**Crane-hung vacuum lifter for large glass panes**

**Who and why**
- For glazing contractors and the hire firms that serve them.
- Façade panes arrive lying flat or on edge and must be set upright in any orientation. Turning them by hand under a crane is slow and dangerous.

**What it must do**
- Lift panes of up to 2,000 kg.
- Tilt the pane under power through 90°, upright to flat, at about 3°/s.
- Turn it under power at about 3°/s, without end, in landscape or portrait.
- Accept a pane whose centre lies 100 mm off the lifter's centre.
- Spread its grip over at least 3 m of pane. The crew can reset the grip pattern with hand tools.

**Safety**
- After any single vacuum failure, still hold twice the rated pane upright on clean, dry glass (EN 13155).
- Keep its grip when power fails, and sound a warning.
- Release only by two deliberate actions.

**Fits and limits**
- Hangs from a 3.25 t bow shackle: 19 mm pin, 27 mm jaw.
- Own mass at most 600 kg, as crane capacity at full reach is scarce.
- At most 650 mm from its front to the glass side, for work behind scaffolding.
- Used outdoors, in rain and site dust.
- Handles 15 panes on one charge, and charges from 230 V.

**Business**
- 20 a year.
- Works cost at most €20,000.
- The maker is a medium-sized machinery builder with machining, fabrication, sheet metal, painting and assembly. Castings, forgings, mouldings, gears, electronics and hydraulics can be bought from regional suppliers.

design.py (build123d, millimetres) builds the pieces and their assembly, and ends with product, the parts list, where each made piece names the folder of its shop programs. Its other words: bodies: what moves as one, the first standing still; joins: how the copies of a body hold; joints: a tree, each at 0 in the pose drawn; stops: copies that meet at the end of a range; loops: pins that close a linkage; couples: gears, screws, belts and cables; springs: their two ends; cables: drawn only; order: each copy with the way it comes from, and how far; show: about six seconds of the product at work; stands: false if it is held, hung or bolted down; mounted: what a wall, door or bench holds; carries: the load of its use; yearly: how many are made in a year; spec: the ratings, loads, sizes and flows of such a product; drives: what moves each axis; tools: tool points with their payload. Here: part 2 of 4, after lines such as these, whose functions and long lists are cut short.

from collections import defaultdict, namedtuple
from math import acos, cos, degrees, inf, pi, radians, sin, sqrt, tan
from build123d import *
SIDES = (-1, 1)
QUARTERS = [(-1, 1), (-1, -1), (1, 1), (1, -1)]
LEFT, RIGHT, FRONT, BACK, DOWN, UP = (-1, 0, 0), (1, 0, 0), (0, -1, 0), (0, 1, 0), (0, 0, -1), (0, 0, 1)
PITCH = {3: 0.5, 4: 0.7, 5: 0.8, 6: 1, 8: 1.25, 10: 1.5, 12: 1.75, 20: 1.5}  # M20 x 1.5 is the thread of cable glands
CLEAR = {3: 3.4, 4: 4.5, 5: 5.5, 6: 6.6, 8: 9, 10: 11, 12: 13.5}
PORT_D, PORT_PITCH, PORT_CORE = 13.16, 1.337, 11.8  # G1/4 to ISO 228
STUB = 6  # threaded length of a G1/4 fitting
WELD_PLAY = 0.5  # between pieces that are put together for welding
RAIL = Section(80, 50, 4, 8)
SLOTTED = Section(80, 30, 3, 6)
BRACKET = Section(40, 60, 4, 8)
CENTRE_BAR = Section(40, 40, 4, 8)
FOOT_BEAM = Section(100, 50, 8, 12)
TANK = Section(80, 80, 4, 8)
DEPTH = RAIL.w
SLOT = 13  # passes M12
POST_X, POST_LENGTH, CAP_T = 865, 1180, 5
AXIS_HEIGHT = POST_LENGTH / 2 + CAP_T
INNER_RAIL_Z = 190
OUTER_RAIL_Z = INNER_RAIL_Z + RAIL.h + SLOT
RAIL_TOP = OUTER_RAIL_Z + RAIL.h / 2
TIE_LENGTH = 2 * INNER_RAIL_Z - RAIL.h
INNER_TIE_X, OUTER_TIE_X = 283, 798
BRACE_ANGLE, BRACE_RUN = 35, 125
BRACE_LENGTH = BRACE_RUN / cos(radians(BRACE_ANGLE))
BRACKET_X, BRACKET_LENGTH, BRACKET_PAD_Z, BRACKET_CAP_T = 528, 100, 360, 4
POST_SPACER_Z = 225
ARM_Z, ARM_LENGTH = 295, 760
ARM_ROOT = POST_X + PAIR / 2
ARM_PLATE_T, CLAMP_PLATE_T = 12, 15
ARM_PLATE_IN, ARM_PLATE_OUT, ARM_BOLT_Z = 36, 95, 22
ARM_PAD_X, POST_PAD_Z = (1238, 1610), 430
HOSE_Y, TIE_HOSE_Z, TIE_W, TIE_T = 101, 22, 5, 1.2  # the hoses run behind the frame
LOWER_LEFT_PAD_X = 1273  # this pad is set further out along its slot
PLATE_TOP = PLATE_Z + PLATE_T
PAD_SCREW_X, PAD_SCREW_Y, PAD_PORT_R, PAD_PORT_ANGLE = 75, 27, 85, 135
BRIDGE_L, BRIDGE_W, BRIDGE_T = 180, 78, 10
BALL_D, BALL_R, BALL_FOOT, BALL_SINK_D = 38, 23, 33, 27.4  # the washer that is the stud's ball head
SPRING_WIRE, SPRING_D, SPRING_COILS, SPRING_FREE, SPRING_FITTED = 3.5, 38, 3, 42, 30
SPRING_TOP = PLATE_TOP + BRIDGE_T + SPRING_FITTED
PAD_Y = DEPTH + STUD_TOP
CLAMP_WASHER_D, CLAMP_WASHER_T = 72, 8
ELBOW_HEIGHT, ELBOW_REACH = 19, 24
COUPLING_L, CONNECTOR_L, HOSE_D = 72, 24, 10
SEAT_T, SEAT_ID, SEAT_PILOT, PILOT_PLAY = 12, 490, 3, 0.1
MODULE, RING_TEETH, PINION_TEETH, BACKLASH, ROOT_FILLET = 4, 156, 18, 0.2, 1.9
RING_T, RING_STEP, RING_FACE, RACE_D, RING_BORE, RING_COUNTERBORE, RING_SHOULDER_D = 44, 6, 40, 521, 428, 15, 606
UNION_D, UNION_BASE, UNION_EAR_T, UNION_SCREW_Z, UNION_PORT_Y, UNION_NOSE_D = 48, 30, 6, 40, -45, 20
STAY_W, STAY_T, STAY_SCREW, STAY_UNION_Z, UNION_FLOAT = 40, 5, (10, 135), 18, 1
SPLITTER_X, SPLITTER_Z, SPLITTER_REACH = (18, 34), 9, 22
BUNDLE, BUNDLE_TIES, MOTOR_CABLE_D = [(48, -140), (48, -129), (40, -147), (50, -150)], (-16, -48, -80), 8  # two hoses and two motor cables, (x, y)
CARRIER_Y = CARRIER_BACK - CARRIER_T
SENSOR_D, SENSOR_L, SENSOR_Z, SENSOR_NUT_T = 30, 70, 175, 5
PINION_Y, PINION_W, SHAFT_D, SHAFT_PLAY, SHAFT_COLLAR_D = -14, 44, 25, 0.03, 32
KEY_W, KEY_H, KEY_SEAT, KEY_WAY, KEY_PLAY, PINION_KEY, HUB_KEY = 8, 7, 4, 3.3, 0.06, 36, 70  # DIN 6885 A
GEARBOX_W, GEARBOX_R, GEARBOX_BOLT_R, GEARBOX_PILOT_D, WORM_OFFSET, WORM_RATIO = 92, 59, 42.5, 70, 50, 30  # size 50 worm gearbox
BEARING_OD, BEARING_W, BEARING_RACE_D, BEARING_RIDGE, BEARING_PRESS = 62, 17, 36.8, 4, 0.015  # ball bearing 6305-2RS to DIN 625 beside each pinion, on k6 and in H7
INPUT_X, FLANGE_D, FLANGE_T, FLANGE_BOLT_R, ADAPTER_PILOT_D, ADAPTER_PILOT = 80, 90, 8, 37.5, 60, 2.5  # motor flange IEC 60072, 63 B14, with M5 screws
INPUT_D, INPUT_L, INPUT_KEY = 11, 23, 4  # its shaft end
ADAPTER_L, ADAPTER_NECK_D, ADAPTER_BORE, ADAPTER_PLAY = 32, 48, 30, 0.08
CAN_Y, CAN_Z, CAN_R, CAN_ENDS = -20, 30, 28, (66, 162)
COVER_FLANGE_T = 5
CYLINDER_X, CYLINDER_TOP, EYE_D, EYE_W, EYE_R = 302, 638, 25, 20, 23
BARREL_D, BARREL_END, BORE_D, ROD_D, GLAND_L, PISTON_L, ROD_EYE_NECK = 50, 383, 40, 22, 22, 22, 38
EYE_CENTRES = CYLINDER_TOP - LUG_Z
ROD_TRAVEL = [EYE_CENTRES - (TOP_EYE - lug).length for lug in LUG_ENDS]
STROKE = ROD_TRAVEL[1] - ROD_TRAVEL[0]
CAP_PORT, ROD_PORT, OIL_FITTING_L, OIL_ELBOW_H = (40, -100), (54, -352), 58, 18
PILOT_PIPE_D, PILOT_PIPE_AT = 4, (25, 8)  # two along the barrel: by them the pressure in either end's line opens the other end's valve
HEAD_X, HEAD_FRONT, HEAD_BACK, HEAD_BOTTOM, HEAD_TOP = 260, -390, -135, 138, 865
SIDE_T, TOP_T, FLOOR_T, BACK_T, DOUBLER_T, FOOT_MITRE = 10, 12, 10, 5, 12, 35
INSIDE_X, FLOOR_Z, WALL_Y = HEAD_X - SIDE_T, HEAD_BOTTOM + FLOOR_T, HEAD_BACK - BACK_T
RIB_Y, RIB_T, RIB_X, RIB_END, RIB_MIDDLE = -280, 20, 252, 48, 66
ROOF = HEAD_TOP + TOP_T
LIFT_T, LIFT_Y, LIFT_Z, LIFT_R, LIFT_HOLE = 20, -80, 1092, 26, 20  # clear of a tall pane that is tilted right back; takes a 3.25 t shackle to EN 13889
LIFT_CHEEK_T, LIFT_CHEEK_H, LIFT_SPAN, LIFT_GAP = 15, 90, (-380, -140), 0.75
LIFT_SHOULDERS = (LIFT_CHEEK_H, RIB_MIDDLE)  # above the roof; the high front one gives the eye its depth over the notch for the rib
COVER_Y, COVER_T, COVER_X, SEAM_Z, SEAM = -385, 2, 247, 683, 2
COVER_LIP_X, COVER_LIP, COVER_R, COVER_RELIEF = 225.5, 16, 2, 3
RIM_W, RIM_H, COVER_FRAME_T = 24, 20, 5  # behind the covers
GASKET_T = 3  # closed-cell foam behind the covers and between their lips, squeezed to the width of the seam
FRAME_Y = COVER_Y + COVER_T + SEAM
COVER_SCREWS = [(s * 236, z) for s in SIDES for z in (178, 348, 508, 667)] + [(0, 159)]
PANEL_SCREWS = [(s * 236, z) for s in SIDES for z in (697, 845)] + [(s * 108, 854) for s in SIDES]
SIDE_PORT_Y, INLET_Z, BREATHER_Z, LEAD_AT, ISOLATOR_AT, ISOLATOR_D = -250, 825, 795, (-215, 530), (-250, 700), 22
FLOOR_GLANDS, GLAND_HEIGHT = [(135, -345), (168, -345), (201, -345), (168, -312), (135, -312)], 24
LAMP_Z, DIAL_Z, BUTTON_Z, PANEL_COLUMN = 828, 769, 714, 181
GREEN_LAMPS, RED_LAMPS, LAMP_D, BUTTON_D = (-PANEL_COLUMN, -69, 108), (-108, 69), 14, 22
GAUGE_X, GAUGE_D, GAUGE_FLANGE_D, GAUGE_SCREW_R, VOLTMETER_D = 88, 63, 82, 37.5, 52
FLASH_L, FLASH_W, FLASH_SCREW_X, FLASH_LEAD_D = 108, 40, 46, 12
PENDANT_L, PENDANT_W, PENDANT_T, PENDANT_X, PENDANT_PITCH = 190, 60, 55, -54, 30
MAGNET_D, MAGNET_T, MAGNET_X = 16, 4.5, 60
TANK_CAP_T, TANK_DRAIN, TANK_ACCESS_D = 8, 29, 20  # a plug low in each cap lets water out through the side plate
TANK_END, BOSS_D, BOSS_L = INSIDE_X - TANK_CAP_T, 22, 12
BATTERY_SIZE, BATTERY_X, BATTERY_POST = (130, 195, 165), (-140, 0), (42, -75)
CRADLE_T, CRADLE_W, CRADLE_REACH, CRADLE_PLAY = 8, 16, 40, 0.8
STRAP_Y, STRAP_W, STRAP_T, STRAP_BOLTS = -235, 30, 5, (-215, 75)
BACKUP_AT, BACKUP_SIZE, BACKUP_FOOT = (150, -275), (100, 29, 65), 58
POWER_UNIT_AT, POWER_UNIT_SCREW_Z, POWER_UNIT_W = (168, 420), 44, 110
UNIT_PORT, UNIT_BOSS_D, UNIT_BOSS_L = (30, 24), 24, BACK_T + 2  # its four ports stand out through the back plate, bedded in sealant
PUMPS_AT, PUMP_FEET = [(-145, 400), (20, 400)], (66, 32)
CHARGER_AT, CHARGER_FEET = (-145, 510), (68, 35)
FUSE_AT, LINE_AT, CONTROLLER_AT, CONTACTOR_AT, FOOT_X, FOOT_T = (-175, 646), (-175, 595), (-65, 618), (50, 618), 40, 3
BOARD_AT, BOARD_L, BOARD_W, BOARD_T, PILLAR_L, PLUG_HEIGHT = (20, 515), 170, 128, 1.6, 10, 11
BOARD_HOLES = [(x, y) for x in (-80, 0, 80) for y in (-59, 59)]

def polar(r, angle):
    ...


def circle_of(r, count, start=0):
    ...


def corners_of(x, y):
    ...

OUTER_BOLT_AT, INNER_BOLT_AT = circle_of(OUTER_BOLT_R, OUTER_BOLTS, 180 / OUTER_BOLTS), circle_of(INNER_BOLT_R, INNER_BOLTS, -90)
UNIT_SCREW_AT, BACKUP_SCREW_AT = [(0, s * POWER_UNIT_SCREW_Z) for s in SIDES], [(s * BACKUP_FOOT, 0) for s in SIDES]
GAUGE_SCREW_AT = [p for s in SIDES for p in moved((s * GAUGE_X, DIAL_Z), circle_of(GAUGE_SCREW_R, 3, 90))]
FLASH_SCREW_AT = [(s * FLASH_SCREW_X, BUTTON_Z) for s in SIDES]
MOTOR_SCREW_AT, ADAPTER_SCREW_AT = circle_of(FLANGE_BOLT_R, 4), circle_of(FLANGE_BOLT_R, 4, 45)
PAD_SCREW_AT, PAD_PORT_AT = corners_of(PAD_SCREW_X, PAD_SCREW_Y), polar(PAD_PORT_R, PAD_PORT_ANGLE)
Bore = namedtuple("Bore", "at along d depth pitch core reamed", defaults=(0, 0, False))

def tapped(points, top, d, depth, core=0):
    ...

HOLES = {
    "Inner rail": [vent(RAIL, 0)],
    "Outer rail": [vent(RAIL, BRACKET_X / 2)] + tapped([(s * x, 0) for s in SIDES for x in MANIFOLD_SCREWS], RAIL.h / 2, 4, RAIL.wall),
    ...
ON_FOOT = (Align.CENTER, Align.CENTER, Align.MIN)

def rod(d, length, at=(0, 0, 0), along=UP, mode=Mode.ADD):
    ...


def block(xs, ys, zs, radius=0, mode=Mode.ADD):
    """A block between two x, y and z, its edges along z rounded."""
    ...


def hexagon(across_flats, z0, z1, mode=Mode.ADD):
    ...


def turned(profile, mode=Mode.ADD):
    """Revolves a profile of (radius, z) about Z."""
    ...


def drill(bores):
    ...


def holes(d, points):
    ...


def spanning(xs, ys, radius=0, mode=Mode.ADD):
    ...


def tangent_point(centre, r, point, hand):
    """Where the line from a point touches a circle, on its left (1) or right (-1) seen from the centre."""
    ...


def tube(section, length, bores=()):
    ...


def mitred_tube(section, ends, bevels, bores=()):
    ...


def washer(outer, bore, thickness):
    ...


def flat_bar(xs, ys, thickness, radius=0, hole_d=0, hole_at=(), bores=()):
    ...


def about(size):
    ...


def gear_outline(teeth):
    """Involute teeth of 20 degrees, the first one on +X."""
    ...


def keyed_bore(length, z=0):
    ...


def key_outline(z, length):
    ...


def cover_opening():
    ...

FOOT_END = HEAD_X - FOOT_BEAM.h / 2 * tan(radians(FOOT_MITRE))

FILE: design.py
def make_foot_beam():
    return mitred_tube(FOOT_BEAM, (-FOOT_END, FOOT_END), (-FOOT_MITRE, FOOT_MITRE))


def make_vacuum_tank():
    """It holds 2.5 litres, and is welded shut and leak-tested before it goes into the head."""
    return tube(TANK, 2 * TANK_END, HOLES["Vacuum tank"])


def make_tank_cap():
    return flat_bar(about(TANK.h), about(TANK.w), TANK_CAP_T, TANK.r, bores=HOLES["Tank cap"])


def make_tank_boss():
    return washer(BOSS_D, PORT_D, BOSS_L)


def make_roof_rib():
    with BuildPart() as rib:
        with BuildSketch():
            flat = LIFT_T / 2 + LIFT_CHEEK_T + 5
            Polygon((-RIB_X, 0), (RIB_X, 0), (RIB_X, RIB_END), (flat, RIB_MIDDLE), (-flat, RIB_MIDDLE), (-RIB_X, RIB_END), align=None)
        extrude(amount=RIB_T)
    return rib.part


def make_eye_cheek():
    with BuildPart() as cheek:
        with BuildSketch() as outline:
            spanning(LIFT_SPAN, (ROOF, ROOF + LIFT_CHEEK_H))
            fillet(outline.vertices().group_by(Axis.Y)[-1], 25)
            spanning((RIB_Y - RIB_T / 2, RIB_Y + RIB_T / 2 + WELD_PLAY), (ROOF, ROOF + RIB_MIDDLE + WELD_PLAY), mode=Mode.SUBTRACT)
        extrude(amount=LIFT_CHEEK_T)
        drill(HOLES["Eye cheek"])
    return cheek.part


def make_lifting_eye():
    shoulders = [(y, ROOF + height) for y, height in zip(LIFT_SPAN, LIFT_SHOULDERS)]
    touch = [tangent_point((LIFT_Y, LIFT_Z), LIFT_R, p, s) for p, s in zip(shoulders, SIDES)]
    with BuildPart() as eye:
        with BuildSketch():
            with BuildLine():
                Polyline(touch[0], shoulders[0], *[(y, ROOF + 2) for y in LIFT_SPAN], shoulders[1], touch[1])
                ThreePointArc(touch[1], (LIFT_Y, LIFT_Z + LIFT_R), touch[0])
            make_face()
            spanning((RIB_Y - RIB_T, RIB_Y + RIB_T), (ROOF - RIB_T, ROOF + RIB_MIDDLE + 10), 10, Mode.SUBTRACT)
            holes(LIFT_HOLE, [(LIFT_Y, LIFT_Z)])
        extrude(amount=LIFT_T)
        drill(HOLES["Lifting eye"])
    return eye.part


COVER_ENDS = {1: FLOOR_Z + 3, -1: HEAD_TOP - 2}  # by the way to the seam: up for the cover, down for the panel


def cover_fold(way):
    return SEAM_Z - way * (SEAM / 2 + COVER_R + COVER_T)


def lipped_outline(way, lip):
    """The cover or the panel in the flat, with so much of its lip between two reliefs."""
    edge, fold = SEAM_Z - way * SEAM / 2, cover_fold(way)
    spanning((-COVER_X, COVER_X), (COVER_ENDS[way], edge), 3)
    spanning((-COVER_LIP_X - COVER_RELIEF, COVER_LIP_X + COVER_RELIEF), (fold - way * COVER_T, edge), mode=Mode.SUBTRACT)
    spanning((-COVER_LIP_X, COVER_LIP_X), (fold - way * COVER_T, fold + way * lip))


def folded_lip(way):
    root, outside = cover_fold(way) - way, SEAM_Z - way * SEAM / 2
    inside, tip = outside - way * COVER_T, COVER_T - COVER_LIP
    with BuildSketch(Plane.YZ) as lip:
        Polygon(*[(root, 0), (root, COVER_T), (outside, COVER_T), (outside, tip), (inside, tip), (inside, 0)][::way], align=None)
        fillet(lip.vertices().sort_by_distance((outside, COVER_T))[0], COVER_R + COVER_T)
        fillet(lip.vertices().sort_by_distance((inside, 0))[0], COVER_R)
    extrude(lip.sketch, COVER_LIP_X, both=True)


def cover_blank(lip):
    with BuildSketch() as blank:
        lipped_outline(1, lip)
        holes(CLEAR[5], COVER_SCREWS)
    return blank.sketch


def panel_blank(lip):
    with BuildSketch() as blank:
        lipped_outline(-1, lip)
        holes(CLEAR[5], PANEL_SCREWS)
        holes(LAMP_D + 0.3, [(x, LAMP_Z) for x in GREEN_LAMPS + RED_LAMPS] + [(-PANEL_COLUMN, DIAL_Z), (PANEL_COLUMN, BUTTON_Z)])
        holes(BUTTON_D + 0.4, [(PANEL_COLUMN, LAMP_Z), (-PANEL_COLUMN, BUTTON_Z)])  # IEC 60947-5-1
        holes(GAUGE_D + 0.5, [(s * GAUGE_X, DIAL_Z) for s in SIDES])
        holes(VOLTMETER_D + 0.5, [(PANEL_COLUMN, DIAL_Z)])
        holes(FLASH_LEAD_D + 0.5, [(0, BUTTON_Z)])
        holes(CLEAR[3], GAUGE_SCREW_AT + FLASH_SCREW_AT)
    return blank.sketch


def make_front_cover():
    with BuildPart() as cover:
        extrude(cover_blank(0), COVER_T)
        folded_lip(1)
    return cover.part


def make_gauge_panel():
    with BuildPart() as panel:
        extrude(panel_blank(0), COVER_T)
        folded_lip(-1)
    return panel.part


def make_cover_gasket():
    with BuildPart() as gasket:
        with BuildSketch():
            spanning((-COVER_X, COVER_X), tuple(COVER_ENDS.values()), 3)
            cover_opening()
            holes(CLEAR[5], COVER_SCREWS + PANEL_SCREWS)
        extrude(amount=GASKET_T)
    return gasket.part


def make_seam_gasket():
    return flat_bar((RIM_W - INSIDE_X, INSIDE_X - RIM_W), (FRAME_Y, COVER_Y + COVER_LIP), GASKET_T)


def make_battery_cradle():
    """A comb round the front of the batteries; the back plate closes it."""
    half, front = BATTERY_SIZE[0] / 2 + CRADLE_PLAY, WALL_Y - BATTERY_SIZE[1] - CRADLE_PLAY
    with BuildPart() as cradle:
        with BuildSketch():
            spanning((BATTERY_X[0] - half - CRADLE_W, BATTERY_X[1] + half + CRADLE_W), (front - CRADLE_W, front + CRADLE_REACH), 4)
            for x in BATTERY_X:
                spanning((x - half, x + half), (front, WALL_Y), 4, Mode.SUBTRACT)
        extrude(amount=CRADLE_T)
    return cradle.part


def make_battery_strap():
    return flat_bar((STRAP_BOLTS[0] - 12, STRAP_BOLTS[1] + 12), about(STRAP_W), STRAP_T, 4, CLEAR[8], [(x, 0) for x in STRAP_BOLTS])


def make_relay_board():
    return flat_bar(about(BOARD_L), about(BOARD_W), BOARD_T, 2, 3.2, BOARD_HOLES)


# ---------------------------------------------------------------- standard fasteners
HEX = {8: (13, 5.3), 10: (16, 6.4), 12: (18, 7.5)}  # across flats, head height
SOCKET = {4: (7, 3), 5: (8.5, 4), 6: (10, 5), 8: (13, 6), 10: (16, 8), 12: (18, 10)}  # head, key
BUTTON = {3: (5.7, 1.65), 5: (9.5, 2.75), 6: (10.5, 3.3), 8: (14, 4.4)}  # head, height
WASHER_T = 2.5  # ISO 7089, M12
SUNK_HEAD = 2.24  # ISO 10642, in diameters


def hex_bolt(d, length):
    with BuildPart() as bolt:
        hexagon(HEX[d][0], 0, HEX[d][1])
        rod(d, length, along=DOWN)
    return bolt.part


def cap_screw(d, length):
    with BuildPart() as screw:
        rod(SOCKET[d][0], d)
        hexagon(SOCKET[d][1], 0.45 * d, d, Mode.SUBTRACT)
        rod(d, length, along=DOWN)
    return screw.part


def button_screw(d, length):
    r, h = BUTTON[d][0] / 2, BUTTON[d][1]
    with BuildPart() as screw:
        turned([(0, -length), (d / 2, -length), (d / 2, 0), (r, 0), (r, 0.15 * h), (0.8 * r, 0.6 * h), (0.45 * r, h), (0, h)])
        hexagon(0.6 * d, 0.3 * h, h, Mode.SUBTRACT)
    return screw.part


def countersunk_screw(d, length):
    r = SUNK_HEAD * d / 2
    with BuildPart() as screw:
        turned([(0, -length), (d / 2, -length), (d / 2, d / 2 - r), (r, 0), (0, 0)])
        hexagon(2 * d / 3, -0.4 * d, 0, Mode.SUBTRACT)
    return screw.part


def plain_rod(d, length, along=DOWN):
    with BuildPart() as piece:
        rod(d, length, along=along)
    return piece.part


def nut(d, across_flats, height):
    with BuildPart() as piece:
        hexagon(across_flats, 0, height)
        rod(d, height, mode=Mode.SUBTRACT)
    return piece.part


SCREWS = {
    "Long pad bolt": ("ISO4017", 12, 110), "Short pad bolt": ("ISO4017", 12, 65), "Arm bolt": ("ISO4017", 12, 110), "Drive bolt": ("ISO4017", 12, 30),
    "Stud screw, thread lock": ("ISO10642", 12, 30), "Pad rod, thread lock": ("ROD", 12, 40),
    "Bridge screw": ("ISO4017", 8, 20), "Keeper screw, thread lock": ("ISO4017", 8, 20), "Strap bolt, nylon patch": ("ISO4017", 8, 180),
    "End screw, thread lock": ("ISO4017", 10, 20), "Power unit screw, thread lock": ("ISO4017", 10, 20), "Outer ring screw": ("ISO4762", 10, 40), "Inner ring screw": ("ISO4762", 12, 45),
    "Gearbox screw": ("ISO4762", 8, 35), "Motor screw, thread lock": ("ISO4762", 6, 16), "Adapter screw": ("ISO4762", 5, 25), "Manifold screw": ("ISO4762", 4, 30),
    "Screw M5x8, thread lock": ("ISO4762", 5, 8), "Screw M5x8, nylon patch": ("ISO4762", 5, 8), "Union screw, thread lock": ("ISO4762", 4, 10),
    "Screw M6x12": ("ISO7380", 6, 12), "Shaft cover screw, thread lock": ("ISO7380", 8, 16), "Cover screw": ("ISO7380", 5, 10), "Screw M3x6": ("ISO7380", 3, 6), "Screw M3x8": ("ISO7380", 3, 8), "Screw M3x12": ("ISO7380", 3, 12),
}


def make_screw(name):
    standard, d, length = SCREWS[name]
    return {"ISO4017": hex_bolt, "ISO4762": cap_screw, "ISO7380": button_screw, "ISO10642": countersunk_screw, "ROD": plain_rod}[standard](d, length)


def parallel_key(length):
    with BuildPart() as key:
        extrude(key_outline(0, length), KEY_H)
    return key.part


# ---------------------------------------------------------------- bought: rotation
INNER_RING_HOLES = tapped(INNER_BOLT_AT, RING_STEP + RING_T, 12, 30)
GEARBOX_HOLES = [Bore((x, y, s * GEARBOX_W / 2), (0, 0, -s), 8, 14, PITCH[8]) for s in SIDES for x, y in circle_of(GEARBOX_BOLT_R, 4)]
GEARBOX_HOLES += [Bore((INPUT_X, WORM_OFFSET + y, z), LEFT, CLEAR[5], FLANGE_T) for y, z in ADAPTER_SCREW_AT]
UNION_L = DEPTH - CENTRE_BAR.w - CARRIER_Y - UNION_FLOAT
UNION_PORT_Z = DEPTH - CENTRE_BAR.w - UNION_PORT_Y
UNION_BASE_HOLES = [Bore((s * CENTRE_BAR.h / 2, 0, UNION_BASE / 2), (-s, 0, 0), PORT_D, 9, PORT_PITCH) for s in SIDES]
UNION_HOLES = [Bore((s * UNION_D / 2, 0, UNION_PORT_Z), (-s, 0, 0), PORT_D, 9, PORT_PITCH) for s in SIDES] + tapped([(0, s * STAY_UNION_Z) for s in SIDES], UNION_L, 5, 10)


def race(r):
    """The four-point raceway, drawn as a ridge between the rings"""
    middle = (RING_T + RING_STEP) / 2
    return [(r, middle - 9), (r + 9, middle), (r, middle + 9)]


def make_slewing_outer_ring():
    r = (RACE_D + PILOT_PLAY) / 2
    with BuildPart() as ring:
        extrude(Pos(0, 0, RING_T - RING_FACE) * gear_outline(RING_TEETH), RING_FACE, dir=UP)
        rod(RING_SHOULDER_D, RING_T - RING_FACE)
        turned([(0, 0), (r, 0), *race(r), (r, RING_T), (0, RING_T)], Mode.SUBTRACT)
        with Locations(*[(x, y, RING_T) for x, y in OUTER_BOLT_AT]):
            CounterBoreHole(CLEAR[10] / 2, 9, RING_COUNTERBORE)
    return ring.part


def make_slewing_inner_ring():
    r, top = RACE_D / 2, RING_STEP + RING_T
    with BuildPart() as ring:
        turned([(RING_BORE / 2, RING_STEP), (r, RING_STEP), *race(r), (r, top), (RING_BORE / 2, top)])
        drill(INNER_RING_HOLES)
    return ring.part


def bearing_ring(seat_d, race_d):
    """Its row of balls is drawn as a ridge between the rings"""
    r, middle = race_d / 2, BEARING_W / 2
    with BuildPart() as ring:
        turned([(seat_d / 2, 0), (r, 0), (r, middle - BEARING_RIDGE), (r + BEARING_RIDGE, middle), (r, middle + BEARING_RIDGE), (r, BEARING_W), (seat_d / 2, BEARING_W)])
    return ring.part


def make_bearing_inner_ring():
    return bearing_ring(SHAFT_D, BEARING_RACE_D)


def make_bearing_outer_ring():
    return bearing_ring(BEARING_OD, BEARING_RACE_D + PILOT_PLAY)


def make_gearbox_case():
    half = GEARBOX_W / 2
    with BuildPart() as case:
        Cylinder(GEARBOX_R, GEARBOX_W)
        chamfer(case.edges().filter_by(GeomType.CIRCLE), 3)
        Cylinder(GEARBOX_PILOT_D / 2, GEARBOX_W + 6)
        block((-GEARBOX_R - 3, GEARBOX_R - 4), (20, WORM_OFFSET + 24), (-34, 34), 6)
        for z in (-28, 0, 28):  # cooling ribs
            block((-GEARBOX_R + 4, GEARBOX_R - 8), (WORM_OFFSET, WORM_OFFSET + 28), (z - 3, z + 3), 2)
        rod(44, INPUT_X + GEARBOX_R + 7, (INPUT_X, WORM_OFFSET, 0), LEFT)
        rod(FLANGE_D, FLANGE_T, (INPUT_X, WORM_OFFSET, 0), LEFT)
        turned([(0, -half - 3), (20.05, -half - 3), (20.05, -12.1), (38.5, -12.1), (38.5, 12.1), (20.05, 12.1), (20.05, half + 3), (0, half + 3)], Mode.SUBTRACT)
        rod(24.1, 80.2, (-40.1, WORM_OFFSET, 0), RIGHT, Mode.SUBTRACT)
        rod(22.1, INPUT_X, (0, WORM_OFFSET, 0), RIGHT, Mode.SUBTRACT)
        rod(ADAPTER_PILOT_D, ADAPTER_PILOT + 1, (INPUT_X, WORM_OFFSET, 0), LEFT, Mode.SUBTRACT)
        drill(GEARBOX_HOLES)
    return case.part


def make_gearbox_wheel():
    with BuildPart() as wheel:
        Cylinder(20, GEARBOX_W)
        Cylinder(37.5, 24)
        keyed_bore(GEARBOX_W, -GEARBOX_W / 2)
    return wheel.part


def make_gearbox_worm():
    with BuildPart() as worm:
        rod(24, 80, (0, 0, -INPUT_X - 40))
        rod(22, INPUT_X - 5, (0, 0, -INPUT_X))
        rod(INPUT_D, INPUT_L + 3, along=DOWN, mode=Mode.SUBTRACT)
        block((0, INPUT_D / 2 + 1.8), about(INPUT_KEY), (-INPUT_L - 3, 0), mode=Mode.SUBTRACT)
    return worm.part


def make_shaft_cover():
    with BuildPart() as cover:
        turned([(35.3, 0), (52, 0), (52, COVER_FLANGE_T), (35, COVER_FLANGE_T), (35, 15), (31, 19), (0, 19), (0, 16.5), (30, 16.5), (32, 13), (32, 3.3), (35.3, 3.3)])
        drill([Bore((x, y, 0), UP, CLEAR[8], COVER_FLANGE_T) for x, y in circle_of(GEARBOX_BOLT_R, 4)])
    return cover.part


def make_gear_motor():
    with BuildPart() as motor:
        turned([(0, -3), (14.95, -3), (14.95, 0), (FLANGE_D / 2, 0), (FLANGE_D / 2, FLANGE_T), (22, FLANGE_T), (22, 15), (31, 17), (31, 44), (32, 44), (32, 48), (27, 52), (12, 52), (10, 59), (0, 59)])
        rod(22, CAN_ENDS[0] + 26, (-34, CAN_Y, CAN_Z), RIGHT)
        rod(2 * CAN_R + 2, 14, (CAN_ENDS[0], CAN_Y, CAN_Z), LEFT)
        block((CAN_ENDS[0] - 12, CAN_ENDS[0]), (CAN_Y - 8, CAN_Y + 8), (CAN_Z, CAN_Z + CAN_R + 14))  # plug
        turned([(0, -3), (INPUT_D / 2 + 0.05, -3), (INPUT_D / 2 + 0.05, 21.9), (8.1, 21.9), (8.1, 38.1), (0, 38.1)], Mode.SUBTRACT)
        drill([Bore((x, y, 0), UP, CLEAR[6], FLANGE_T) for x, y in MOTOR_SCREW_AT])
    return motor.part


def make_gear_motor_can():
    start, end = CAN_ENDS
    with BuildPart() as can:
        rod(2 * CAN_R - 1, end - start, (start, CAN_Y, CAN_Z), RIGHT)
        fillet(can.edges().sort_by(Axis.X)[-1], 8)
        rod(20, 5, (end, CAN_Y, CAN_Z), RIGHT)
        rod(2 * CAN_R + 1, 4, (start + 16, CAN_Y, CAN_Z), RIGHT)
    return can.part


def make_gear_motor_shaft():
    r, tip = INPUT_D / 2 - 0.01, -ADAPTER_L - INPUT_L
    with BuildPart() as shaft:
        turned([(0, tip), (r, tip), (r, 22), (8, 22), (8, 38), (0, 38)])
        block((0, INPUT_D / 2 + 1.5), about(INPUT_KEY), (tip + 1, tip + 17))
    return shaft.part

def union_spindle(play=0.0):
    return [(0, UNION_BASE), (12 + play, UNION_BASE), (12 + play, 50 - play), (14 + play, 50 - play), (14 + play, 60 + play), (12 + play, 60 + play), (12 + play, 100 + play), (0, 100 + play)]


def make_union_spindle():
    with BuildPart() as spindle:
        block(about(CENTRE_BAR.h), about(56), (0, UNION_BASE), 3)
        block(about(24), about(2 * UNION_SCREW_Z + 20), (0, UNION_EAR_T), 6)
        turned(union_spindle())
        drill(UNION_BASE_HOLES + [Bore((0, s * UNION_SCREW_Z, 0), UP, CLEAR[4], UNION_EAR_T) for s in SIDES])
    return spindle.part


def make_union_housing():
    with BuildPart() as housing:
        rod(UNION_D, UNION_L - UNION_BASE - 2, (0, 0, UNION_L), DOWN)
        rod(UNION_NOSE_D, STAY_T + 8, (0, 0, UNION_L))
        turned(union_spindle(0.05), Mode.SUBTRACT)
        drill(UNION_HOLES)
    return housing.part


# ---------------------------------------------------------------- bought: tilt
BARREL_HOLES = [Bore((x, 0, z), along, PORT_D, 8, PORT_PITCH) for (x, z), along in ((CAP_PORT, UP), (ROD_PORT, LEFT))]
ROD_THREAD = Bore((0, 0, ROD_EYE_NECK), DOWN, 16, 20, 1.5)


def cylinder_eye():
    rod(2 * EYE_R, EYE_W, (-EYE_W / 2, 0, 0), RIGHT)
    rod(EYE_D, 2 * EYE_W, (-EYE_W, 0, 0), RIGHT, Mode.SUBTRACT)


def make_cylinder_barrel():
    r, gland = BARREL_D / 2, GLAND_L - BARREL_END
    with BuildPart() as barrel:
        turned([(0, -30), (r - 3, -30), (r, -33), (r, -BARREL_END), (ROD_D / 2 + 0.03, -BARREL_END), (ROD_D / 2 + 0.03, gland), (BORE_D / 2, gland),
                (BORE_D / 2, gland + PISTON_L + STROKE), (0, gland + PISTON_L + STROKE)])
        block(about(EYE_W - 2), about(30), (-32, -14))
        cylinder_eye()
        block((r - 3, CAP_PORT[0] + 14), about(34), (CAP_PORT[1], CAP_PORT[1] + 50), 2)  # load-holding valve
        # Overcentre valve: it holds a flat pane, and lets the tilt give way before the rod end is overloaded
        block((r - 3, ROD_PORT[0]), about(34), (ROD_PORT[1] - 25, ROD_PORT[1] + 25), 2)
        for s in SIDES:
            rod(PILOT_PIPE_D, CAP_PORT[1] - ROD_PORT[1], (PILOT_PIPE_AT[0], s * PILOT_PIPE_AT[1], ROD_PORT[1]))
        drill(BARREL_HOLES)
    return barrel.part


def make_cylinder_rod():
    piston, tip = GLAND_L - BARREL_END - ROD_TRAVEL[0], ROD_EYE_NECK - EYE_CENTRES
    with BuildPart() as piston_rod:
        rod(BORE_D - 0.06, PISTON_L, (0, 0, piston))
        rod(ROD_D, piston - tip, (0, 0, tip))
        rod(ROD_THREAD.d, ROD_THREAD.depth - 2, (0, 0, tip), DOWN)
    return piston_rod.part


def make_rod_eye():
    with BuildPart() as eye:
        block(about(EYE_W + 4), about(30), (EYE_R + 6, ROD_EYE_NECK), 6)
        block(about(EYE_W - 1), about(28), (14, ROD_EYE_NECK - 1))
        cylinder_eye()
        drill([ROD_THREAD])
    return eye.part


def make_grease_nipple():
    with BuildPart() as nipple:
        turned([(0, -5.5), (3, -5.5), (3, 0), (2.4, 0), (2.4, 5.5), (3.25, 7.5), (2, 10), (0, 10)])
        hexagon(7, 0, 3)
    return nipple.part


def make_oil_fitting():
    with BuildPart() as fitting:
        turned([(0, -STUB), (PORT_D / 2, -STUB), (PORT_D / 2, 0), (6, 0), (6, 30), (8.5, 32), (8.5, OIL_FITTING_L), (0, OIL_FITTING_L)])
        hexagon(19, 0, 7)
        hexagon(19, 11, 25)
    return fitting.part


def make_oil_elbow():
    """It swivels to its hose, along +X, before it is locked."""
    with BuildPart() as elbow:
        rod(PORT_D, STUB, along=DOWN)
        hexagon(19, 0, 7)
        block(about(16), about(16), (7, OIL_ELBOW_H + 8), 4)
        rod(12, 30, (0, 0, OIL_ELBOW_H), RIGHT)
        rod(17, OIL_FITTING_L - 26, (26, 0, OIL_ELBOW_H), RIGHT)
    return elbow.part


POWER_UNIT_HOLES = [Bore((x, y, 0), UP, 10, 20, PITCH[10]) for x, y in UNIT_SCREW_AT]
UNIT_PORTS = {quarter: Bore((x, y, -UNIT_BOSS_L), UP, PORT_D, 10, PORT_PITCH) for quarter, (x, y) in zip(QUARTERS, corners_of(*UNIT_PORT))}


def make_power_unit():
    """Oil tank below, valve block between, motor on top; z points away from the wall. Two ports A lie over two ports B."""
    with BuildPart() as unit:
        block(about(POWER_UNIT_W), about(POWER_UNIT_W), (0, 116), 4)
        rod(106, 150, (0, -POWER_UNIT_W / 2, 58), FRONT)
        rod(84, 130, (0, POWER_UNIT_W / 2, 58), BACK)
        for port in UNIT_PORTS.values():
            rod(UNIT_BOSS_D, UNIT_BOSS_L, port.at)
        block(about(46), about(44), (116, 156))
        rod(36, 108, (-54, 0, 137), RIGHT)
        for s in SIDES:
            rod(8, 26, (s * 18, 165, 92))
        drill([*POWER_UNIT_HOLES, *UNIT_PORTS.values()])
    return unit.part


# ---------------------------------------------------------------- bought: vacuum
VALVE_PORT = Bore((18, 0, 30), LEFT, PORT_D, 9, PORT_PITCH)
FILTER_L, TEE_X, TEE_REACH = 120, 96, 20
FILTER_PORT = Bore((14, 0, TEE_X), LEFT, PORT_D, 8, PORT_PITCH)


def threaded_stub(hex_height=5):
    rod(PORT_D, STUB, along=DOWN)
    hexagon(17, 0, hex_height)


def make_push_in_elbow():
    with BuildPart() as elbow:
        threaded_stub(7)
        rod(15, ELBOW_HEIGHT + 8.5)
        rod(16, ELBOW_REACH, (0, 0, ELBOW_HEIGHT), RIGHT)
        rod(8, ELBOW_HEIGHT + STUB + 3, (0, 0, -STUB), mode=Mode.SUBTRACT)
        rod(7, ELBOW_REACH, (0, 0, ELBOW_HEIGHT), RIGHT, Mode.SUBTRACT)
    return elbow.part


def make_push_in_connector():
    with BuildPart() as connector:
        threaded_stub(12)
        rod(16, CONNECTOR_L)
        rod(8, CONNECTOR_L + STUB, (0, 0, -STUB), mode=Mode.SUBTRACT)
    return connector.part


def make_port_plug():
    with BuildPart() as plug:
        threaded_stub()
    return plug.part


def make_drain_plug():
    with BuildPart() as plug:
        rod(PORT_D, STUB, along=DOWN)
        rod(18, 4)
        hexagon(6, -1, 4, Mode.SUBTRACT)
    return plug.part


def make_quick_coupling():
    with BuildPart() as coupling:
        turned([(3.5, -STUB), (PORT_D / 2, -STUB), (PORT_D / 2, 0), (8, 0), (8, 22), (10.5, 23), (10.5, 42), (9, 45), (5, 45), (5, 54), (7.5, 55), (7.5, COUPLING_L), (3.5, COUPLING_L)])
        hexagon(19, 0, 10)
        rod(7, 10, mode=Mode.SUBTRACT)
    return coupling.part


def make_splitter():
    """One G1/4 stub to four push-in outlets, which point along its +X."""
    with BuildPart() as splitter:
        threaded_stub(8)
        block(about(18), about(36), (8, SPLITTER_X[1] + 9), 3)
        for z in SPLITTER_X:
            for s in SIDES:
                rod(15, SPLITTER_REACH, (0, s * SPLITTER_Z, z), RIGHT)
    return splitter.part


def make_vacuum_pump():
    with BuildPart() as pump:
        block(about(150), about(80), (0, FOOT_T), 6)
        for x in (-40, 38):  # rubber mounts
            rod(24, 14, (x, 0, FOOT_T))
        rod(56, 88, (-58, 0, 43), RIGHT)
        block((20, 57), about(64), (12, 80), 6)
        rod(12, 14, (38, 32, 62), BACK)
        block((-50, -34), about(14), (66, 78))
        drill([Bore((x, y, 0), UP, CLEAR[5], FOOT_T) for x, y in corners_of(*PUMP_FEET)])
    return pump.part


def make_check_valve():
    with BuildPart() as valve:
        threaded_stub(20)
        rod(16, 46)
        rod(15, ELBOW_REACH, (0, 0, 37), RIGHT)
    return valve.part


def make_vacuum_switch():
    with BuildPart() as switch:
        threaded_stub(10)
        turned([(0, 10), (22, 10), (22, 22), (13, 28), (13, 32), (0, 32)])
        block(about(28), about(16), (32, 58), 2)
    return switch.part


def make_release_valve():
    with BuildPart() as valve:
        threaded_stub(14)
        block(about(36), about(32), (14, 46), 2)
        block(about(30), about(30), (46, 84), 4)
        drill([VALVE_PORT])
    return valve.part


def make_line_filter():
    """Its water bowl hangs along +X. Past it lie the ports of the warning switch and of the gauge."""
    with BuildPart() as line_filter:
        threaded_stub(12)
        block(about(28), about(40), (12, 54), 4)
        rod(38, 46, (14, 0, 33), RIGHT)
        rod(10, 8, (60, 0, 33), RIGHT)  # drain cock
        rod(16, FILTER_L - 54, (0, 0, 54))
        rod(20, FILTER_PORT.at[0], FILTER_PORT.at, LEFT)
        rod(11, TEE_REACH, (0, 0, TEE_X), LEFT)
        drill([FILTER_PORT])
    return line_filter.part


def make_gauge_case():
    r = GAUGE_D / 2
    with BuildPart() as case:
        turned([(0, -44), (5, -44), (5, -30), (r, -30), (r, 0), (GAUGE_FLANGE_D / 2, 0), (GAUGE_FLANGE_D / 2, 2), (r + 1.5, 2), (r + 0.5, 8), (r - 3, 8), (r - 3, 0), (0, 0)])
        drill([Bore((x, y, 0), UP, CLEAR[3], 2) for x, y in circle_of(GAUGE_SCREW_R, 3, 90)])
    return case.part


def make_gauge_dial():
    with BuildPart() as dial:
        rod(GAUGE_D - 6, 2)
        with BuildSketch(Plane.XY.offset(2)):
            with PolarLocations(23, 11, -45, 297):
                Rectangle(6, 1)
        extrude(amount=-0.5, mode=Mode.SUBTRACT)
    return dial.part


def make_gauge_needle():
    with BuildPart() as needle:
        with BuildSketch():
            Polygon((-8, -1.5), (22, -0.4), (22, 0.4), (-8, 1.5), align=None)
            Circle(3)
        extrude(amount=1.5)
    return needle.part


# ---------------------------------------------------------------- bought: electrics
PANEL_BACK, BUTTON_BACK = 26, 38
# The controls, the gland and the magnets have nuts inside the pendant; these are drawn as threads in its wall
PENDANT_HOLES = [Bore((k * PENDANT_PITCH, 0, 0), DOWN, BUTTON_D, 5, 1.5) for k in range(-2, 3)] + [Bore((PENDANT_L / 2, 0, -PENDANT_T / 2), LEFT, 20, 11, PITCH[20])]
MAGNET_HOLES = [Bore((s * MAGNET_X, PENDANT_W / 2, -PENDANT_T / 2), FRONT, 4, 5, PITCH[4]) for s in SIDES]
ISOLATOR_NECK, ISOLATOR_BODY, ISOLATOR_STUD = SIDE_T + 10, 28, (13, 0, -36)


def make_lamp():
    with BuildPart() as lamp:
        turned([(0, -PANEL_BACK), (LAMP_D / 2, -PANEL_BACK), (LAMP_D / 2, 0), (9, 0), (9, 2), (7.5, 2), (7, 6), (4, 9), (0, 9.5)])
    return lamp.part


def make_small_button():
    with BuildPart() as button:
        turned([(0, -PANEL_BACK), (LAMP_D / 2, -PANEL_BACK), (LAMP_D / 2, 0), (9, 0), (9, 4), (5.5, 4), (5.5, 9), (0, 10)])
    return button.part


def button_body():
    turned([(0, -BUTTON_BACK), (BUTTON_D / 2 - 1, -BUTTON_BACK), (BUTTON_D / 2 - 1, -12), (BUTTON_D / 2, -12), (BUTTON_D / 2, 0), (0, 0)])


def make_push_button():
    with BuildPart() as button:
        button_body()
        turned([(0, 0), (13.5, 0), (13.5, 6), (11, 7), (11, 10), (0, 11)])
    return button.part


def make_selector():
    with BuildPart() as selector:
        button_body()
        rod(27, 6)
        block(about(22), about(6), (6, 14), 2)
    return selector.part


def make_main_switch():
    """Its body with the off key."""
    with BuildPart() as switch:
        button_body()
        block(about(27), about(40), (0, 4), 2)
        block(about(23), (-18, 0), (4, 10), 2)
    return switch.part


def make_on_key():
    with BuildPart() as key:
        block(about(25), (2, 19), (4, 9), 2)
    return key.part


def make_buzzer():
    with BuildPart() as buzzer:
        button_body()
        turned([(0, 0), (21, 0), (21, 10), (17, 15), (3, 15), (3, 11), (0, 11)])
    return buzzer.part


def make_voltmeter():
    with BuildPart() as meter:
        turned([(0, -BUTTON_BACK), (VOLTMETER_D / 2, -BUTTON_BACK), (VOLTMETER_D / 2, 0), (29, 0), (29, 4), (26, 7), (22, 7), (22, 2), (0, 2)])
        block(about(1.5), (-12, 16), (2, 3.5))
    return meter.part


def make_flash_base():
    with BuildPart() as base:
        with BuildSketch():
            SlotOverall(FLASH_L, FLASH_W)
            holes(CLEAR[3], [(s * FLASH_SCREW_X, 0) for s in SIDES])
        extrude(amount=6)
        rod(FLASH_LEAD_D, PANEL_BACK, along=DOWN)
    return base.part


def make_flash_lens():
    with BuildPart() as lens:
        block(about(78), about(26), (6, 16), 6)
        fillet(lens.edges().group_by(Axis.Z)[-1], 4)
    return lens.part


def make_pendant_box():
    with BuildPart() as box:
        block(about(PENDANT_L), about(PENDANT_W), (-PENDANT_T, -9), 6)
        block(about(PENDANT_L - 2), about(PENDANT_W - 2), (-9, -8), 5)
        block(about(PENDANT_L), about(PENDANT_W), (-8, 0), 6)
        block(about(PENDANT_L - 22), about(PENDANT_W - 10), (5 - PENDANT_T, -5), 4, Mode.SUBTRACT)
        for x, y in corners_of(PENDANT_L / 2 - 7, PENDANT_W / 2 - 7):  # lid screws
            rod(7, 1.5, (x, y, 0))
        drill(PENDANT_HOLES + MAGNET_HOLES)
    return box.part


def make_pot_magnet():
    with BuildPart() as magnet:
        rod(MAGNET_D, MAGNET_T)
        rod(4, 8, along=DOWN)
    return magnet.part


def make_breather():
    with BuildPart() as breather:
        turned([(0, -9), (10, -9), (10, 0), (8, 0), (8, 16), (12, 18), (12, 26), (6, 30), (0, 30)])
        hexagon(24, 0, 8)
    return breather.part


def make_cable_tie():
    """Round one tube of an arm, and round the hose that runs behind it."""
    with BuildSketch() as bundle:
        RectangleRounded(SLOTTED.w, SLOTTED.h, SLOTTED.r)
        with Locations((HOSE_Y - DEPTH / 2, TIE_HOSE_Z)):
            Circle(HOSE_D)
        make_hull()
    with BuildPart() as tie:
        extrude(offset(bundle.sketch, TIE_T, mode=Mode.PRIVATE) - bundle.sketch, TIE_W / 2, both=True)
    return tie.part


def make_cable_gland():
    with BuildPart() as gland:
        turned([(0, -9), (10, -9), (10, 0), (9, 0), (9, 8), (11.5, 8), (11.5, GLAND_HEIGHT - 4), (8, GLAND_HEIGHT), (0, GLAND_HEIGHT)])
        hexagon(24, 0, 5)
        rod(HOSE_D + 0.5, GLAND_HEIGHT + 9, (0, 0, -9), mode=Mode.SUBTRACT)
    return gland.part


def make_hose_tie():
    """Round the hoses and cables that hang in front of the rotary union."""
    with BuildSketch() as bundle:
        for (x, y), d in zip(BUNDLE, (HOSE_D, HOSE_D, MOTOR_CABLE_D, MOTOR_CABLE_D)):
            with Locations((x, y)):
                Circle(d / 2)
        make_hull()
    with BuildPart() as tie:
        extrude(offset(bundle.sketch, TIE_T, mode=Mode.PRIVATE) - bundle.sketch, TIE_W / 2, both=True)
    return tie.part


def make_sensor():
    """It looks along -Z; its lead leaves sideways."""
    with BuildPart() as sensor:
        rod(SENSOR_D - 2, 12)
        rod(SENSOR_D, SENSOR_L - 12, (0, 0, 12))
        block((-6, 12), about(10), (SENSOR_L, SENSOR_L + 8), 2)
    return sensor.part


def make_mains_inlet():
    with BuildPart() as inlet:
        turned([(0, -SIDE_T - 6), (10, -SIDE_T - 6), (10, 0), (20, 0), (20, 18), (22, 18), (22, 30), (16, 38), (0, 40)])
    return inlet.part


def make_isolator():
    with BuildPart() as isolator:
        turned([(0, -ISOLATOR_BODY), (23, -ISOLATOR_BODY), (23, 0), (ISOLATOR_D / 2, 0), (ISOLATOR_D / 2, ISOLATOR_NECK), (6, ISOLATOR_NECK), (6, 40), (0, 40)])
        block(about(5), about(20), (38, 58), 2)
        for s in SIDES:
            rod(8, 14, (s * ISOLATOR_STUD[0], 0, -ISOLATOR_BODY), DOWN)
    return isolator.part


def make_battery():
    w, d, h = BATTERY_SIZE
    with BuildPart() as battery:
        block(about(w), about(d), (0, h), 5)
        for s in SIDES:
            rod(16, 12, (s * BATTERY_POST[0], BATTERY_POST[1], h))
    return battery.part


def make_backup_battery():
    w, d, h = BACKUP_SIZE
    with BuildPart() as battery:
        block(about(2 * BACKUP_FOOT + 14), about(d), (0, FOOT_T), 4)
        block(about(w), about(d), (0, h), 3)
        drill([Bore((x, y, 0), UP, CLEAR[5], FOOT_T) for x, y in BACKUP_SCREW_AT])
    return battery.part


def make_charger():
    with BuildPart() as charger:
        block(about(150), about(90), (0, FOOT_T), 4)
        block(about(122), about(90), (FOOT_T, 40), 4)
        for x in range(-50, 51, 20):
            block((x - 2, x + 2), about(80), (40, 46))
        drill([Bore((x, y, 0), UP, CLEAR[5], FOOT_T) for x, y in corners_of(*CHARGER_FEET)])
    return charger.part


def switchgear(width, height, depth, studs):
    """A body on a foot with two screw holes, and terminal studs on its front."""
    with BuildPart() as unit:
        block(about(2 * FOOT_X + 16), about(24), (0, FOOT_T), 5)
        block(about(width), about(height), (0, depth), 5)
        for x, y in studs:
            rod(8, 12, (x, y, depth))
        drill([Bore((s * FOOT_X, 0, 0), UP, CLEAR[5], FOOT_T) for s in SIDES])
    return unit.part


FUSE_SIZE, FUSE_BOX_SIZE, CONTACTOR_SIZE, CONTROLLER_SIZE, STUD_X = (64, 30, 24), (64, 36, 24), (58, 52, 52), (64, 64, 52), 18


def make_main_fuse():
    return switchgear(*FUSE_SIZE, [(s * STUD_X, 0) for s in SIDES])


def make_fuse_box():
    return switchgear(*FUSE_BOX_SIZE, [(k * STUD_X, s * STUD_X / 2) for k in (-1, 0, 1) for s in SIDES])


def make_earth_stud():
    with BuildPart() as earth_stud:
        rod(6.5, 1)
        rod(5, 12)
        hexagon(8, 3, 8)
    return earth_stud.part


def make_contactor():
    return switchgear(*CONTACTOR_SIZE, [(s * STUD_X, 0) for s in SIDES])


def make_rotation_controller():
    return switchgear(*CONTROLLER_SIZE, corners_of(STUD_X, STUD_X))


def make_board_pillar():
    with BuildPart() as pillar:
        hexagon(5.5, 0, PILLAR_L)
        rod(3, BACK_T, along=DOWN)
        rod(3, 7, (0, 0, PILLAR_L), DOWN, Mode.SUBTRACT)
    return pillar.part


# ---------------------------------------------------------------- bought: rigging
BOW_Z, BOW_R, BOW_WIRE, JAW, SHACKLE_PIN_D = 48, 29.5, 16, 27, 19
SPLIT_PIN_Z = -JAW - 2 * BOW_WIRE - 17.5
SLING_TOP, SLING_LOOP_R = 720, 24  # it keeps the crane's hook above the sweep of the arms


def make_shackle_bow():
    with BuildPart() as bow:
        with BuildLine(Plane.XZ) as path:
            crown = CenterArc((0, BOW_Z), BOW_R, -20, 220)
            Line(crown @ 0, crown @ 0 - (crown % 0) * 24)
            Line(crown @ 1, crown @ 1 + (crown % 1) * 24)
        with BuildSketch(Plane(path.wire() @ 0, z_dir=path.wire() % 0)):
            Circle(BOW_WIRE / 2)
        sweep(path=path.wire())
        for s in SIDES:
            rod(40, BOW_WIRE, (s * JAW / 2, 0, 0), (s, 0, 0))
        rod(SHACKLE_PIN_D + 1, 80, (-40, 0, 0), RIGHT, Mode.SUBTRACT)
    return bow.part


def make_shackle_bolt():
    with BuildPart() as bolt:
        hexagon(28, 0, 11)
        rod(SHACKLE_PIN_D, JAW + 2 * BOW_WIRE + 24, along=DOWN)
        rod(4, 2 * SHACKLE_PIN_D, (SHACKLE_PIN_D, 0, SPLIT_PIN_Z), LEFT, Mode.SUBTRACT)
    return bolt.part


def make_split_pin():
    """Its eye on one side of the bolt, its legs spread on the other."""
    with BuildPart() as pin:
        rod(3.8, 2 * 13, (13, 0, SPLIT_PIN_Z), LEFT)
        rod(9, 3.6, (SHACKLE_PIN_D / 2 + 4.7, 0, SPLIT_PIN_Z - 1.8))
        block((-13, -SHACKLE_PIN_D / 2 - 0.2), about(14), (SPLIT_PIN_Z - 1.8, SPLIT_PIN_Z + 1.8))
    return pin.part


def make_sling():
    """Choked on the shackle: two turns round the bow, the choke, and two legs up to the loop for the crane's hook."""
    with BuildPart() as sling:
        for s in SIDES:
            x, z = polar(BOW_R, 90 - s * 24)
            with Locations(Plane((x, 0, BOW_Z + z), z_dir=(z, 0, -x))):
                Torus(18.5, 10)
            with Locations(Plane((s * 8, 0, 96), z_dir=(s * (SLING_LOOP_R - 8), 0, SLING_TOP - 96))):
                Cone(9.5, 10.5, SLING_TOP - 94, align=ON_FOOT)
        with Locations((0, 0, 114)):
            Torus(16, 11)
        with BuildSketch(Plane.XY.offset(SLING_TOP)):
            with Locations((-SLING_LOOP_R, 0)):
                Circle(11)
        revolve(axis=Axis((0, 0, SLING_TOP), BACK), revolution_arc=180)
    return sling.part


# ---------------------------------------------------------------- where each copy stands, what holds it, and when it goes in
PLACES, PLACE_OF, BODIES, JOINS = defaultdict(list), {}, defaultdict(list, sling=[]), []
SIDE_NAME = {-1: "left", 1: "right"}


def point(x, y, z):
    return [x, y, AXIS_HEIGHT + z]


def at(x, y, z, axis=UP, across=RIGHT):
    return Plane(point(x, y, z), x_dir=across, z_dir=axis).location


def facing(x, y, z, turn=0):
    """The piece's z toward the operator, its x turned from the right."""
    return at(x, y, z, FRONT) * Rot(0, 0, turn)


def sideways(x, y, z, side=1):
    """The piece's z along the frame, its x toward the pads."""
    return at(x, y, z, (side, 0, 0), BACK)


def upright(x, y, z, side=1):
    """For a tube that stands, its x up or down."""
    return at(x, y, z, (-side, 0, 0), (0, 0, side))


def slab(side, x, thickness):
    """The left face of a plate that lies from x outward on that side."""
    return x if side > 0 else -x - thickness


def put(piece, place, body="head"):
    PLACES[piece].append(place)
    name = f"{piece}-{len(PLACES[piece])}"
    PLACE_OF[name] = place
    BODIES[body].append(name)
    return name


def put_all(piece, places, body="head"):
    return [put(piece, place, body) for place in places]


def weld(names, others):
    """MAG fillet welds."""
    JOINS.extend([a, b, "weld"] for a in listed(names) for b in listed(others))


def listed(names):
    return [names] if isinstance(names, str) else list(names)


def step(names, way=FRONT, travel=120):
    return {"put": listed(names), "from": list(way), "travel": travel}


def group(name, steps):
    return {"group": name, "steps": steps}


def axis_of(place, way=UP):
    return list((place * Pos(way)).position - place.position)


# Frame weldment
MIDDLE, SET_BACK = DEPTH / 2, DEPTH - BRACKET.w / 2
inner_rails = put_all("Inner rail", [at(0, MIDDLE, s * INNER_RAIL_Z) for s in SIDES], "frame")
outer_rails = put_all("Outer rail", [at(0, MIDDLE, s * OUTER_RAIL_Z, (0, 0, s), (s, 0, 0)) for s in SIDES], "frame")
inner_ties = put_all("Inner tie", [upright(s * INNER_TIE_X, MIDDLE, 0) for s in SIDES], "frame")
outer_ties = put_all("Outer tie", [upright(s * OUTER_TIE_X, SET_BACK, 0) for s in SIDES], "frame")
centre_bar = put("Centre bar", upright(0, SET_BACK, 0), "frame")
weld(inner_ties + outer_ties + [centre_bar], inner_rails)
frame_steps = [{"put": inner_rails[:1]}, step(inner_ties + outer_ties + [centre_bar], UP), step(inner_rails[1], UP)]
for sx, sz in QUARTERS:
    run, rise = polar(1, BRACE_ANGLE)
    brace = put("Brace", at(sx * (INNER_TIE_X + RAIL.h / 2), MIDDLE, sz * (TIE_LENGTH / 2 - BRACE_LENGTH * rise), (-sx * rise, 0, sz * run), (sx * run, 0, sz * rise)), "frame")
    weld(brace, [inner_ties[sx > 0], inner_rails[sz > 0]])
    frame_steps.append(step(brace))
sleeve_seats = [(tie, PLACE_OF[tie].position.X, 0) for tie in inner_ties + outer_ties]
for s in SIDES:
    stations, way = (-BRACKET_X, 0, BRACKET_X), (0, 0, s)
    spacers = put_all("Slot spacer", [upright(x, MIDDLE, s * (INNER_RAIL_Z + OUTER_RAIL_Z) / 2) for x in stations], "frame")
    brackets = put_all("Pad bracket", [upright(x, SET_BACK, s * (RAIL_TOP + BRACKET_LENGTH / 2), s) for x in stations], "frame")
    caps = put_all("Bracket cap", [at(x, SET_BACK, s * (RAIL_TOP + BRACKET_LENGTH), way) for x in stations], "frame")
    weld(spacers, [inner_rails[s > 0], outer_rails[s > 0]])
    weld(brackets, outer_rails[s > 0])
    for bracket, cap, x in zip(brackets, caps, stations):
        weld(bracket, cap)
        sleeve_seats.append((bracket, x, s * BRACKET_PAD_Z))
    frame_steps += [step(names, way) for names in (spacers, outer_rails[s > 0], brackets, caps)]
posts = {}
for s in SIDES:
    tubes = put_all("Post tube", [upright(s * (POST_X + k * (SLOT + SLOTTED.h) / 2), MIDDLE, 0) for k in SIDES], "frame")
    spacers = put_all("Slot spacer", [at(s * POST_X, MIDDLE, z) for z in (-POST_SPACER_Z, 0, POST_SPACER_Z)], "frame")
    caps = put_all("End cap", [at(s * POST_X, MIDDLE, k * POST_LENGTH / 2, (0, 0, k)) for k in SIDES], "frame")
    weld(tubes[0], inner_rails + outer_rails)
    weld(tubes, spacers + caps)
    frame_steps += [*(step(names, (s, 0, 0)) for names in (tubes[0], spacers, tubes[1])), step(caps)]
    posts[s] = tubes, spacers, caps
for host, x, z in sleeve_seats:
    sleeve = put("Long sleeve" if host in inner_ties else "Short sleeve", facing(x, DEPTH, z), "frame")
    weld(sleeve, host)
    frame_steps.append(step(sleeve))
ring_seat = put("Ring seat", facing(0, 0, 0), "frame")
weld(ring_seat, inner_rails + outer_rails + inner_ties)
ORDER = [group("frame", frame_steps + [step(ring_seat)]), {"put": ["@frame"]}]

# Arms: the root plate and the clamp plate are a fork that grips the post, on bare faces. The bolts are class 10.9 with a nylon patch, at 100 N m:
# 84 kN on two faces hold 1.8 kN m in the pane's plane, where the rated load asks 0.8 to 1.1
arms = {}
for sx, sz in QUARTERS:
    body, z = f"{'upper' if sz > 0 else 'lower'} {SIDE_NAME[sx]} arm", sz * ARM_Z
    tubes = put_all("Arm tube", [at(sx * (ARM_ROOT + ARM_LENGTH / 2), MIDDLE, z + k * (SLOT + SLOTTED.h) / 2) for k in SIDES], body)
    cap = put("End cap", at(sx * (ARM_ROOT + ARM_LENGTH), MIDDLE, z, (sx, 0, 0), UP), body)
    plate = put("Arm plate", facing(sx * POST_X, 0, z, 90 - 90 * sx), body)
    clamp = put("Clamp plate", facing(sx * POST_X, DEPTH + CLAMP_PLATE_T, z, 90 - 90 * sx), body)
    seats = [facing(sx * POST_X, -ARM_PLATE_T, z + sz * k * ARM_BOLT_Z) for k in SIDES]
    washers, bolts = put_all("Washer M12", seats, body), put_all("Arm bolt", [p * Pos(0, 0, WASHER_T) for p in seats], body)
    weld(tubes, [cap, plate, clamp])
    ORDER += [group(body, [{"put": [plate]}, step(tubes, BACK), step(cap, (sx, 0, 0)), step(clamp, BACK)]), step("@" + body, (sx, 0, 0)), step(washers), step(bolts)]
    arms[sx, sz] = dict(body=body, tubes=tubes, cap=cap, plate=plate, bolts=bolts)

# Pads: each is clocked so that its elbow meets its hose; its bolt has a nylon patch, and is drawn to 50 N m
Pad = namedtuple("Pad", "body x z seal washer bolt elbow")
pads, SPRINGS = {}, []


def hang_pad(name, x, z, port_angle, hose_angle, size="Small", front=0, slides=False, covered=False):
    body, place = name if slides else "frame", facing(x, PAD_Y, z, port_angle - PAD_PORT_ANGLE)
    plate, seal, stud = (put(piece, place, body) for piece in (f"{size} pad plate", f"{size} pad seal", "Pad stud"))
    bridge = put("Pad bridge", place * Pos(0, 0, PLATE_TOP), body)
    screws = put_all("Bridge screw", [place * Pos(u, v, PLATE_TOP + BRIDGE_T) for u, v in PAD_SCREW_AT], body)
    elbow = put("Push-in elbow", place * Pos(*PAD_PORT_AT, PLATE_TOP) * Rot(0, 0, hose_angle - port_angle + PAD_PORT_ANGLE), body)
    spring, ball = put("Pad spring", place * Pos(0, 0, PLATE_TOP + BRIDGE_T), body), put("Ball washer", place, body)
    ball_screw = put("Stud screw, thread lock", place * Pos(0, 0, BALL_FOOT + (BALL_SINK_D - 12 * SUNK_HEAD) / 2) * Rot(180, 0, 0), body)
    JOINS.append([seal, plate, "glue"])
    SPRINGS.append({"copy": spring, "from": [body, point(x, PAD_Y - SPRING_TOP, z)], "to": [body, point(x, PAD_Y - SPRING_TOP + SPRING_FITTED, z)]})
    ORDER.extend([group(f"{name} mount", [{"put": [stud]}, *(step(piece, BACK) for piece in (spring, bridge, ball, ball_screw))]),
                  group(name, [{"put": [plate]}, step(seal, BACK), *(step(names) for names in (f"@{name} mount", screws, elbow))])])
    if covered:  # the stud is turned onto a rod in the frame, by its collar
        under, bolt = None, put("Pad rod, thread lock", facing(x, DEPTH - SCREWS["Pad rod, thread lock"][2] / 2, z), body)
        ORDER.extend([step(bolt, BACK), step("@" + name, BACK)])
    else:
        under = put("Clamp washer" if slides else "Washer M12", facing(x, front, z), body)
        bolt = put("Short pad bolt" if front else "Long pad bolt", facing(x, front - (CLAMP_WASHER_T if slides else WASHER_T), z), body)
        ORDER.extend([step("@" + name, BACK), step(under), step(bolt)])
    pads[name] = Pad(body, x, z, seal, under, bolt, elbow)


for name, x, z, port_angle, hose_angle in [
    ("upper left outer pad", -ARM_PAD_X[1], ARM_Z, 45, 10), ("upper left inner pad", -ARM_PAD_X[0], ARM_Z, -45, -3), ("upper left post pad", -POST_X, POST_PAD_Z, 5, 15),
    ("lower left outer pad", -ARM_PAD_X[1], -ARM_Z, -45, -5), ("lower left inner pad", -LOWER_LEFT_PAD_X, -ARM_Z, 225, 5), ("lower left post pad", -POST_X, -POST_PAD_Z, -65, -50),
    ("upper right outer pad", ARM_PAD_X[1], ARM_Z, -45, 185), ("upper right inner pad", ARM_PAD_X[0], ARM_Z, -45, 195), ("upper right post pad", POST_X, POST_PAD_Z, 135, 180),
    ("lower right outer pad", ARM_PAD_X[1], -ARM_Z, 135, 185), ("lower right inner pad", ARM_PAD_X[0], -ARM_Z, 135, 160), ("lower right post pad", POST_X, -POST_PAD_Z, 225, 205),
]:
    hang_pad(name, x, z, port_angle, hose_angle, slides=True)
for name, x, z, port_angle, hose_angle in [
    ("upper left pad", -BRACKET_X, BRACKET_PAD_Z, 135, 60), ("upper middle pad", 0, BRACKET_PAD_Z, 45, 70), ("upper right pad", BRACKET_X, BRACKET_PAD_Z, 45, 120),
    ("lower left pad", -BRACKET_X, -BRACKET_PAD_Z, -45, -100), ("lower middle pad", 0, -BRACKET_PAD_Z, 225, -80), ("lower right pad", BRACKET_X, -BRACKET_PAD_Z, -20, -85),
]:
    hang_pad(name, x, z, port_angle, hose_angle, front=DEPTH - BRACKET.w)
hang_pad("outer left large pad", -OUTER_TIE_X, 0, 45, 45, "Large", DEPTH - BRACKET.w)
hang_pad("outer right large pad", OUTER_TIE_X, 0, 135, 90, "Large", DEPTH - BRACKET.w)
hang_pad("inner left large pad", -INNER_TIE_X, 0, 135, 170, "Large", covered=True)
hang_pad("inner right large pad", INNER_TIE_X, 0, -45, -90, "Large", covered=True)
